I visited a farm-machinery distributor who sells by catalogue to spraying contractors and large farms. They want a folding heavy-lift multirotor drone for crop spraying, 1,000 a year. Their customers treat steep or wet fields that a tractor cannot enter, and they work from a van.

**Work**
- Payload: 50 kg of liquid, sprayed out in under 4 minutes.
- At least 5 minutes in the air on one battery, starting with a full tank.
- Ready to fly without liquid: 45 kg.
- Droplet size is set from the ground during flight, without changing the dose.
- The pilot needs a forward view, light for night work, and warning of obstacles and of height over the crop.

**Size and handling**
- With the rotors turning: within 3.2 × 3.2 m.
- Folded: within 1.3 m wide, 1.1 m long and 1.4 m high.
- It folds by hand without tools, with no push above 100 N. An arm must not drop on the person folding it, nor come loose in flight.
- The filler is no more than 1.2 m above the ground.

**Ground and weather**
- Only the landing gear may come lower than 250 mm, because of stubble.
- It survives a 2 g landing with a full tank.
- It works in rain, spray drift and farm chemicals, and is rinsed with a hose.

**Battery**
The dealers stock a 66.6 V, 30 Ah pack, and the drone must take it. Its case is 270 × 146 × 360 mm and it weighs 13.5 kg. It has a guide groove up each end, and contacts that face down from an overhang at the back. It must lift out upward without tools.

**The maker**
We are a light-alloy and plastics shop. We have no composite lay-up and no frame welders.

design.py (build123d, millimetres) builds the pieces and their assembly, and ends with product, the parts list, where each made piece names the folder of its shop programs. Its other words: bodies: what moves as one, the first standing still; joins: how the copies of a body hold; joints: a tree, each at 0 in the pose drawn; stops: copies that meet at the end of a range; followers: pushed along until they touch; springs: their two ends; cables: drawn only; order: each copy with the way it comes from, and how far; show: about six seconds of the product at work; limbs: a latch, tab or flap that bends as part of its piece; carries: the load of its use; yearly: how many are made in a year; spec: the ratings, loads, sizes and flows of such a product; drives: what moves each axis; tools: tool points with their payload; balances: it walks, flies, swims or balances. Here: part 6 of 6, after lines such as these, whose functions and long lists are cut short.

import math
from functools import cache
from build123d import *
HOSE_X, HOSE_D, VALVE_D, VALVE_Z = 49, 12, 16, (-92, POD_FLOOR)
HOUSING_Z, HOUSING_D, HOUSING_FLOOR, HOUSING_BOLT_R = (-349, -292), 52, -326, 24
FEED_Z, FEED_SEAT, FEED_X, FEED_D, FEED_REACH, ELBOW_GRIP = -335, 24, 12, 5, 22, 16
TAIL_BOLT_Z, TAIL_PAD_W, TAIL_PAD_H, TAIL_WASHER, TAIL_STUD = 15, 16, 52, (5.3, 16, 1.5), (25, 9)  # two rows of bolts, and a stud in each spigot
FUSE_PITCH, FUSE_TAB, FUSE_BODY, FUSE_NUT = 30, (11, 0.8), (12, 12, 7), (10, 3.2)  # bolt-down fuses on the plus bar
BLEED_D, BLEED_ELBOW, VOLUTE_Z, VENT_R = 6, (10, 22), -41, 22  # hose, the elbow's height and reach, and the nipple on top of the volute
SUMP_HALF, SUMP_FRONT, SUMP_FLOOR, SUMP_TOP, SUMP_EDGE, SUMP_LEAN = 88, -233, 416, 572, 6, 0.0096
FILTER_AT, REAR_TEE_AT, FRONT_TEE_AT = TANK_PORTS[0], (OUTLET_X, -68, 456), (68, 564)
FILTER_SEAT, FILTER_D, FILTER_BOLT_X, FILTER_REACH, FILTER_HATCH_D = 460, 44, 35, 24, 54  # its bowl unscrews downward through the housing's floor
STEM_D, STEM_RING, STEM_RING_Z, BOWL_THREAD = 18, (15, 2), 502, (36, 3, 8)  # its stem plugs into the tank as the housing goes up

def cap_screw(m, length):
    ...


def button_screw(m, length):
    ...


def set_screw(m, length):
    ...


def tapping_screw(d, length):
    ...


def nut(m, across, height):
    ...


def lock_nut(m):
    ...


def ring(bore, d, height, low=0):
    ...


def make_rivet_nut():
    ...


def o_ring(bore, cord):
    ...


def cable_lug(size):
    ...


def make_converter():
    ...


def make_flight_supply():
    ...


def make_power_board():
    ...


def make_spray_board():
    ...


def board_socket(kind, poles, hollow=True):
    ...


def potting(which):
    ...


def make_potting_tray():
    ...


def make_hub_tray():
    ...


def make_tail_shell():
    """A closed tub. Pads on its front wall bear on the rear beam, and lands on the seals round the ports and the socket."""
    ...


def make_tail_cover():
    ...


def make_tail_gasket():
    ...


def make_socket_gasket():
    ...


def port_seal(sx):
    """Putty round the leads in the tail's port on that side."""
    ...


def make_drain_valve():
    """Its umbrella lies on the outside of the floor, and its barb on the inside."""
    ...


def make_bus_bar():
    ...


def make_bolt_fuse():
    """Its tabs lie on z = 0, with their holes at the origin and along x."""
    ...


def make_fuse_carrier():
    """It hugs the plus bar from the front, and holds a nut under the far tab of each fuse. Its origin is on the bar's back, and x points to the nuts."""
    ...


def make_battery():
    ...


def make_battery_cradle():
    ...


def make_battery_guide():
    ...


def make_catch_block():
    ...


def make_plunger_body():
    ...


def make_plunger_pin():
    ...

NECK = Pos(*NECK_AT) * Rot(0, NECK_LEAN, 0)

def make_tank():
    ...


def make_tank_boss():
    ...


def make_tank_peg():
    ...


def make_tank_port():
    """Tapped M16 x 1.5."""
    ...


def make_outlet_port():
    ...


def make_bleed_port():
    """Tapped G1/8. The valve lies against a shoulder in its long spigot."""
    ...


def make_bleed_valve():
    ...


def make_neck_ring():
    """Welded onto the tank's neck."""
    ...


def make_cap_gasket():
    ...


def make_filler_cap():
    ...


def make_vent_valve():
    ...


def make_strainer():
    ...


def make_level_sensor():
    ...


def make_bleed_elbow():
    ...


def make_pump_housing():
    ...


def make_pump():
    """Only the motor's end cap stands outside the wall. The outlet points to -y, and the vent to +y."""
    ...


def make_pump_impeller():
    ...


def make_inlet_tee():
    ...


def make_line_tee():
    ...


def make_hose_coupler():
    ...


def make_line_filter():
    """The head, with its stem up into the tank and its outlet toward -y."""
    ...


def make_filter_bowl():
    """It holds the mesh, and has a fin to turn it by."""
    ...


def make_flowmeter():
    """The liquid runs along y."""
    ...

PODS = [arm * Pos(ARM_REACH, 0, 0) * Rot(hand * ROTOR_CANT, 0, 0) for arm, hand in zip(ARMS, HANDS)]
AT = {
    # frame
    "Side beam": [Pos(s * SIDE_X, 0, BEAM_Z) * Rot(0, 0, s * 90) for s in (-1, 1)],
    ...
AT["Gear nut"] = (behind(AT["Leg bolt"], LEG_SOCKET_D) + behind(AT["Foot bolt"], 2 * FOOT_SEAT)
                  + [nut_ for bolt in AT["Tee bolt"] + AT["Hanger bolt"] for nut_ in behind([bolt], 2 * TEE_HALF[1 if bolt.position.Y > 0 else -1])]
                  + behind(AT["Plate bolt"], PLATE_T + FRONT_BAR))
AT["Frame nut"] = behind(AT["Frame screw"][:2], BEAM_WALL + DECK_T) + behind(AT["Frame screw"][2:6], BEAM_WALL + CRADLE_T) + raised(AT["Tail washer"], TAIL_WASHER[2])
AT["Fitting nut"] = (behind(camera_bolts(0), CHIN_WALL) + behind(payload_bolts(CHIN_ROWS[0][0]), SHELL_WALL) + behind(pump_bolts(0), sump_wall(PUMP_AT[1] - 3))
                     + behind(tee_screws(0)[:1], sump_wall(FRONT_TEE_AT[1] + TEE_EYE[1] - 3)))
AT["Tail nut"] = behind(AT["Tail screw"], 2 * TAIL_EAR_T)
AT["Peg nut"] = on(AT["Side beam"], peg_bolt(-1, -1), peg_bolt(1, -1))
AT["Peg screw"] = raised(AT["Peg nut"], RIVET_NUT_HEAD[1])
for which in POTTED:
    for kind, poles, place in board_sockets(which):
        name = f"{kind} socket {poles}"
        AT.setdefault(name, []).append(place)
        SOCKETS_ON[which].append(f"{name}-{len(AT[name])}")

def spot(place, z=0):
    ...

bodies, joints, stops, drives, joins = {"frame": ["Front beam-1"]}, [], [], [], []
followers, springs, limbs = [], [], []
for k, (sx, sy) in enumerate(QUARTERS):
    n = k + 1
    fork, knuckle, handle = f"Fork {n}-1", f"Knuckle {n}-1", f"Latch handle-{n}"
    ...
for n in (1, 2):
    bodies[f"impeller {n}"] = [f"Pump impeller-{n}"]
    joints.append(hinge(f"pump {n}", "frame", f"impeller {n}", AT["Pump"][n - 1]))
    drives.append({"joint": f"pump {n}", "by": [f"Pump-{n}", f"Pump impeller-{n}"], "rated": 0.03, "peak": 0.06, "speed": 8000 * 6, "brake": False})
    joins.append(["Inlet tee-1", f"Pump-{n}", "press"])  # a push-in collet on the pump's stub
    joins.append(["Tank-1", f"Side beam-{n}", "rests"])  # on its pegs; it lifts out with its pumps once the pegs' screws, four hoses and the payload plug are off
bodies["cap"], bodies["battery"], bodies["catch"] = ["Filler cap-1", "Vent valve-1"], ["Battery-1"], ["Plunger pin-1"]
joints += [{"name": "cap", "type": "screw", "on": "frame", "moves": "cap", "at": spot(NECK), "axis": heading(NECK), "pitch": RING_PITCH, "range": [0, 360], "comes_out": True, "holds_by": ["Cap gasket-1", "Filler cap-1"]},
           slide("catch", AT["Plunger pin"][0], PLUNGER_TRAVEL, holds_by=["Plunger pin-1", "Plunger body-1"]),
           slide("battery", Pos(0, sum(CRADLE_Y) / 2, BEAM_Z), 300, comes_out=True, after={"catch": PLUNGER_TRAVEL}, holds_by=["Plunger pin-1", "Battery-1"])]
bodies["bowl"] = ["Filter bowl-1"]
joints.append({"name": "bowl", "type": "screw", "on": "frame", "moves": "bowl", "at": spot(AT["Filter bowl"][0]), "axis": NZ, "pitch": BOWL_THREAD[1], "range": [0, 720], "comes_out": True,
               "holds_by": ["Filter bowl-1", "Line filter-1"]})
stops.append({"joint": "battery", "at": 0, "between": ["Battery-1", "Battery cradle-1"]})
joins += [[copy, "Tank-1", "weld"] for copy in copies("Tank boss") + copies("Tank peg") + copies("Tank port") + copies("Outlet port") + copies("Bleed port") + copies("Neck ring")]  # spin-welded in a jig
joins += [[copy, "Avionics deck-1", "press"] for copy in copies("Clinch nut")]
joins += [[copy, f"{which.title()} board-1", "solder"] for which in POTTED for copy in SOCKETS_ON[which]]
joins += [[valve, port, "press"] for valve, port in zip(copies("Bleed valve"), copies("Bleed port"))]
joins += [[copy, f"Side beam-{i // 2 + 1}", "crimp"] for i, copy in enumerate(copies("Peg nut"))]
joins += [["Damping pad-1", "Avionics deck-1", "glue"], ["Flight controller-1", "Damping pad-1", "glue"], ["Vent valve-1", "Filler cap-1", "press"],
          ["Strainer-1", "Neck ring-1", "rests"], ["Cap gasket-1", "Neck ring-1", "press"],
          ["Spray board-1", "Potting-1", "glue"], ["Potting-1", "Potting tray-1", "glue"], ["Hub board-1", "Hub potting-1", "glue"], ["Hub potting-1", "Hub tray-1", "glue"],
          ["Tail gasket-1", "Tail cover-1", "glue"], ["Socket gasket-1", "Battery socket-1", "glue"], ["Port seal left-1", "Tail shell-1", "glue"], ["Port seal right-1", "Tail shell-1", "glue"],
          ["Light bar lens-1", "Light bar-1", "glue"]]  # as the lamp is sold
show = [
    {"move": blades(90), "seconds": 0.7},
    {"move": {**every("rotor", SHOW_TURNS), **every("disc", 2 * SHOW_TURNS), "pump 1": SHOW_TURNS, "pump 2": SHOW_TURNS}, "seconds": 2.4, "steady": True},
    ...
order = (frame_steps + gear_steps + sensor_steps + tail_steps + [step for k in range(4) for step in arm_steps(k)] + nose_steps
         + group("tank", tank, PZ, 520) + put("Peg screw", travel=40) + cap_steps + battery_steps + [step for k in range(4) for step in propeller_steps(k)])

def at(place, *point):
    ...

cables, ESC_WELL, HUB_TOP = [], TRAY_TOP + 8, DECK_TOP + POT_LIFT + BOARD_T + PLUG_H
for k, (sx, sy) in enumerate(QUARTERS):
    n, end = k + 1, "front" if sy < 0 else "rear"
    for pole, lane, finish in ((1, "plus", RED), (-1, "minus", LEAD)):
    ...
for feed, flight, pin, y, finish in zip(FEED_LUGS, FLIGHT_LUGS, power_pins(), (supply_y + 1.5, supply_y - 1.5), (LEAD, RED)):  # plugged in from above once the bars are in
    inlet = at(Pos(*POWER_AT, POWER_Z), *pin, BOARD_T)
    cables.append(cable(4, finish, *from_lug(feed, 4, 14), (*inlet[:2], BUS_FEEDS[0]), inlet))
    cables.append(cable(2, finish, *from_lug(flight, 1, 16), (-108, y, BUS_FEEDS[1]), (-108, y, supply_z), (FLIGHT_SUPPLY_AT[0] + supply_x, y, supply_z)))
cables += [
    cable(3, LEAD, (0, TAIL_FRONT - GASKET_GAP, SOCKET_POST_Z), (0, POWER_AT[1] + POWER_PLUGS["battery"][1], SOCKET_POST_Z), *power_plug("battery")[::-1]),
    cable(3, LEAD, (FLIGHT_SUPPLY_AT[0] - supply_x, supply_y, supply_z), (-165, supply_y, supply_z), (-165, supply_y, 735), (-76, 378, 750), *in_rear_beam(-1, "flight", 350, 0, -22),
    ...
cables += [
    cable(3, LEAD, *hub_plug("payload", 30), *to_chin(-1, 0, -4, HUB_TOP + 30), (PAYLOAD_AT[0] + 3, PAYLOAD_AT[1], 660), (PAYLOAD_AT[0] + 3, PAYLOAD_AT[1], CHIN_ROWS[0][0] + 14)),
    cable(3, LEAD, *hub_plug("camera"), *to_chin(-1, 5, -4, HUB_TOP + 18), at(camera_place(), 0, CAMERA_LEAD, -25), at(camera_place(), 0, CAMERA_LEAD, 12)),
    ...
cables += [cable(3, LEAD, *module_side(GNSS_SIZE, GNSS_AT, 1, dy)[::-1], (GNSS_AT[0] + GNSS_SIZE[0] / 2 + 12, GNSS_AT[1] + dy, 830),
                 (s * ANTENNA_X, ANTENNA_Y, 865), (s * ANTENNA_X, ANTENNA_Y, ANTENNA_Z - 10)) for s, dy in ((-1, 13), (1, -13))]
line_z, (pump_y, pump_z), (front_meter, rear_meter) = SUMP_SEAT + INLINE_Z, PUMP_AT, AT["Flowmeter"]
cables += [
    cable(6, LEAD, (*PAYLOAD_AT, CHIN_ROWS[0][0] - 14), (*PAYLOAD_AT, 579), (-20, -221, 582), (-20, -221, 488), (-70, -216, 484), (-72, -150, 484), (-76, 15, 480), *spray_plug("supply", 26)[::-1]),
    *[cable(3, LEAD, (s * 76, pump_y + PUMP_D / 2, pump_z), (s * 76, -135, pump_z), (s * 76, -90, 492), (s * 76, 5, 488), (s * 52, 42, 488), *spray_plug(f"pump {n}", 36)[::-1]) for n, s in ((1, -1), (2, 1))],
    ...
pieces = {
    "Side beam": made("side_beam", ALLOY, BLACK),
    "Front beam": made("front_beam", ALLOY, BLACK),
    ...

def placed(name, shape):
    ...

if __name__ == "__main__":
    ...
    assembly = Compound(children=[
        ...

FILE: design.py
        *placed("Bus bar", make_bus_bar()),  # Bus bar
        *placed("Post screw", cap_screw(6, 16)),  # Post screw
        *placed("Cable lug", cable_lug(10)),  # Cable lug
        *placed("Feed lug", cable_lug(4)),  # Feed lug
        *placed("Flight lug", cable_lug(1)),  # Flight lug
        *placed("Feed fuse", make_bolt_fuse()),  # Feed fuse
        *placed("Flight fuse", make_bolt_fuse()),  # Flight fuse
        *placed("Fuse carrier", make_fuse_carrier()),  # Fuse carrier
        *placed("Carrier screw", button_screw(3, 8)),  # Carrier screw
        *placed("Fuse nut", nut(6, *FUSE_NUT)),  # Fuse nut
        *placed("Socket gasket", make_socket_gasket()),  # Socket gasket
        *placed("Tail bolt", cap_screw(5, 16)),  # Tail bolt
        *placed("Tail stud", set_screw(5, TAIL_STUD[0])),  # Tail stud
        *placed("Tail washer", ring(*TAIL_WASHER)),  # Tail washer
        *placed("Drain valve", make_drain_valve()),  # Drain valve
        *placed("Port seal left", port_seal(-1)),  # Port seal left
        *placed("Port seal right", port_seal(1)),  # Port seal right
        *placed("Tail gasket", make_tail_gasket()),  # Tail gasket
        *placed("Lug screw", button_screw(6, 8)),  # Lug screw
        *placed("Tail shell", make_tail_shell()),  # Tail shell
        *placed("Power board", make_power_board()),  # Power board
        *placed("Converter", make_converter()),  # Converter
        *placed("Flight supply", make_flight_supply()),  # Flight supply
        *placed("Board screw", tapping_screw(2.9, 9.5)),  # Board screw
        *placed("Tail cover", make_tail_cover()),  # Tail cover
        *placed("Tail screw", button_screw(4, 12)),  # Tail screw
        *placed("Battery cradle", make_battery_cradle()),  # Battery cradle
        *placed("Battery guide", make_battery_guide()),  # Battery guide
        *placed("Guide screw", tapping_screw(3.5, 9.5)),  # Guide screw
        *placed("Catch block", make_catch_block()),  # Catch block
        *placed("Catch screw", button_screw(4, 10)),  # Catch screw
        *placed("Plunger body", make_plunger_body()),  # Plunger body
        *placed("Plunger pin", make_plunger_pin()),  # Plunger pin
        *placed("Battery", make_battery()),  # Battery
        *placed("Tank", make_tank()),  # Tank
        *placed("Tank boss", make_tank_boss()),  # Tank boss
        *placed("Tank peg", make_tank_peg()),  # Tank peg
        *placed("Peg screw", button_screw(4, 30)),  # Peg screw
        *placed("Peg nut", make_rivet_nut()),  # Peg nut
        *placed("Tank port", make_tank_port()),  # Tank port
        *placed("Outlet port", make_outlet_port()),  # Outlet port
        *placed("Bleed port", make_bleed_port()),  # Bleed port
        *placed("Bleed elbow", make_bleed_elbow()),  # Bleed elbow
        *placed("Level sensor", make_level_sensor()),  # Level sensor
        *placed("Neck ring", make_neck_ring()),  # Neck ring
        *placed("Strainer", make_strainer()),  # Strainer
        *placed("Cap gasket", make_cap_gasket()),  # Cap gasket
        *placed("Filler cap", make_filler_cap()),  # Filler cap
        *placed("Vent valve", make_vent_valve()),  # Vent valve
        *placed("Pump housing", make_pump_housing()),  # Pump housing
        *placed("Housing screw", tapping_screw(4.2, 13)),  # Housing screw
        *placed("Pump", make_pump()),  # Pump
        *placed("Pump impeller", make_pump_impeller()),  # Pump impeller
        *placed("Inlet tee", make_inlet_tee()),  # Inlet tee
        *placed("Line filter", make_line_filter()),  # Line filter
        *placed("Filter bowl", make_filter_bowl()),  # Filter bowl
        *placed("Stem ring", o_ring(*STEM_RING)),  # Stem ring
        *placed("Flowmeter", make_flowmeter()),  # Flowmeter
        *placed("Line tee", make_line_tee()),  # Line tee
        *placed("Hose coupler", make_hose_coupler()),  # Hose coupler
        *placed("Coupler nut", nut(16, 24, 8)),  # Coupler nut
        *placed("Spray board", make_spray_board()),  # Spray board
        *placed("Potting tray", make_potting_tray()),  # Potting tray
        *placed("Potting", potting("spray")),  # Potting
        *placed("Hub tray", make_hub_tray()),  # Hub tray
        *placed("Hub potting", potting("hub")),  # Hub potting
        *placed("Bleed valve", make_bleed_valve()),  # Bleed valve
        *placed("Sealed socket 2", board_socket("Sealed", 2)),  # Sealed socket 2
        *placed("Sealed socket 3", board_socket("Sealed", 3)),  # Sealed socket 3
        *placed("Sealed socket 4", board_socket("Sealed", 4)),  # Sealed socket 4
        *placed("Sealed socket 6", board_socket("Sealed", 6)),  # Sealed socket 6
        *placed("Sealed socket 8", board_socket("Sealed", 8)),  # Sealed socket 8
        *placed("Round socket 3", board_socket("Round", 3)),  # Round socket 3
        *placed("Round socket 4", board_socket("Round", 4)),  # Round socket 4
        *placed("Round socket 5", board_socket("Round", 5)),  # Round socket 5
        *placed("Round socket 6", board_socket("Round", 6)),  # Round socket 6
        *placed("Plumbing screw", tapping_screw(3.5, 13)),  # Plumbing screw
        *placed("Gear nut", lock_nut(4)),  # Gear nut
        *placed("Frame nut", lock_nut(5)),  # Frame nut
        *placed("Fitting nut", lock_nut(3)),  # Fitting nut
        *placed("Tail nut", lock_nut(4)),  # Tail nut
    ])

product = {
    "name": "Folding heavy-lift spraying quadcopter, 50 kg payload",
    "yearly": 1000,
    "pieces": pieces,
    "bodies": bodies,
    "joins": joins,
    "joints": joints,
    "stops": stops,
    "followers": followers,
    "springs": springs,
    "limbs": limbs,
    "drives": drives,
    "tools": [{"on": "Tank-1", "at": [0, -70, 770], "payload_kg": 50}],
    "balances": True,
    "cables": cables,
    "order": order,
    "show": show,
    "carries": [{"on": ["Tank-1"], "newtons": 490}],
    "spec": {"grams": 45000,
             "volts": 66.6,
             "flows": [{"of": "water", "bar": 0.1, "in": spot(NECK, -100), "out": (0, FILTER_AT[1] - FILTER_REACH + 6, line_z), "bore": 12},
                       {"of": "water", "bar": 0.1, "in": at(AT["Pump"][0], 0, 0, 20 - SUMP_HALF), "out": at(AT["Pump"][0], 0, VENT_R - 2, VOLUTE_Z), "bore": 2},
                       {"of": "water", "bar": 0.8, "in": at(PODS[0], HOSE_X - 12, 0, 0), "out": at(PODS[0], FEED_X, 0, HOUSING_Z[0] + 1), "bore": FEED_D}]},
}
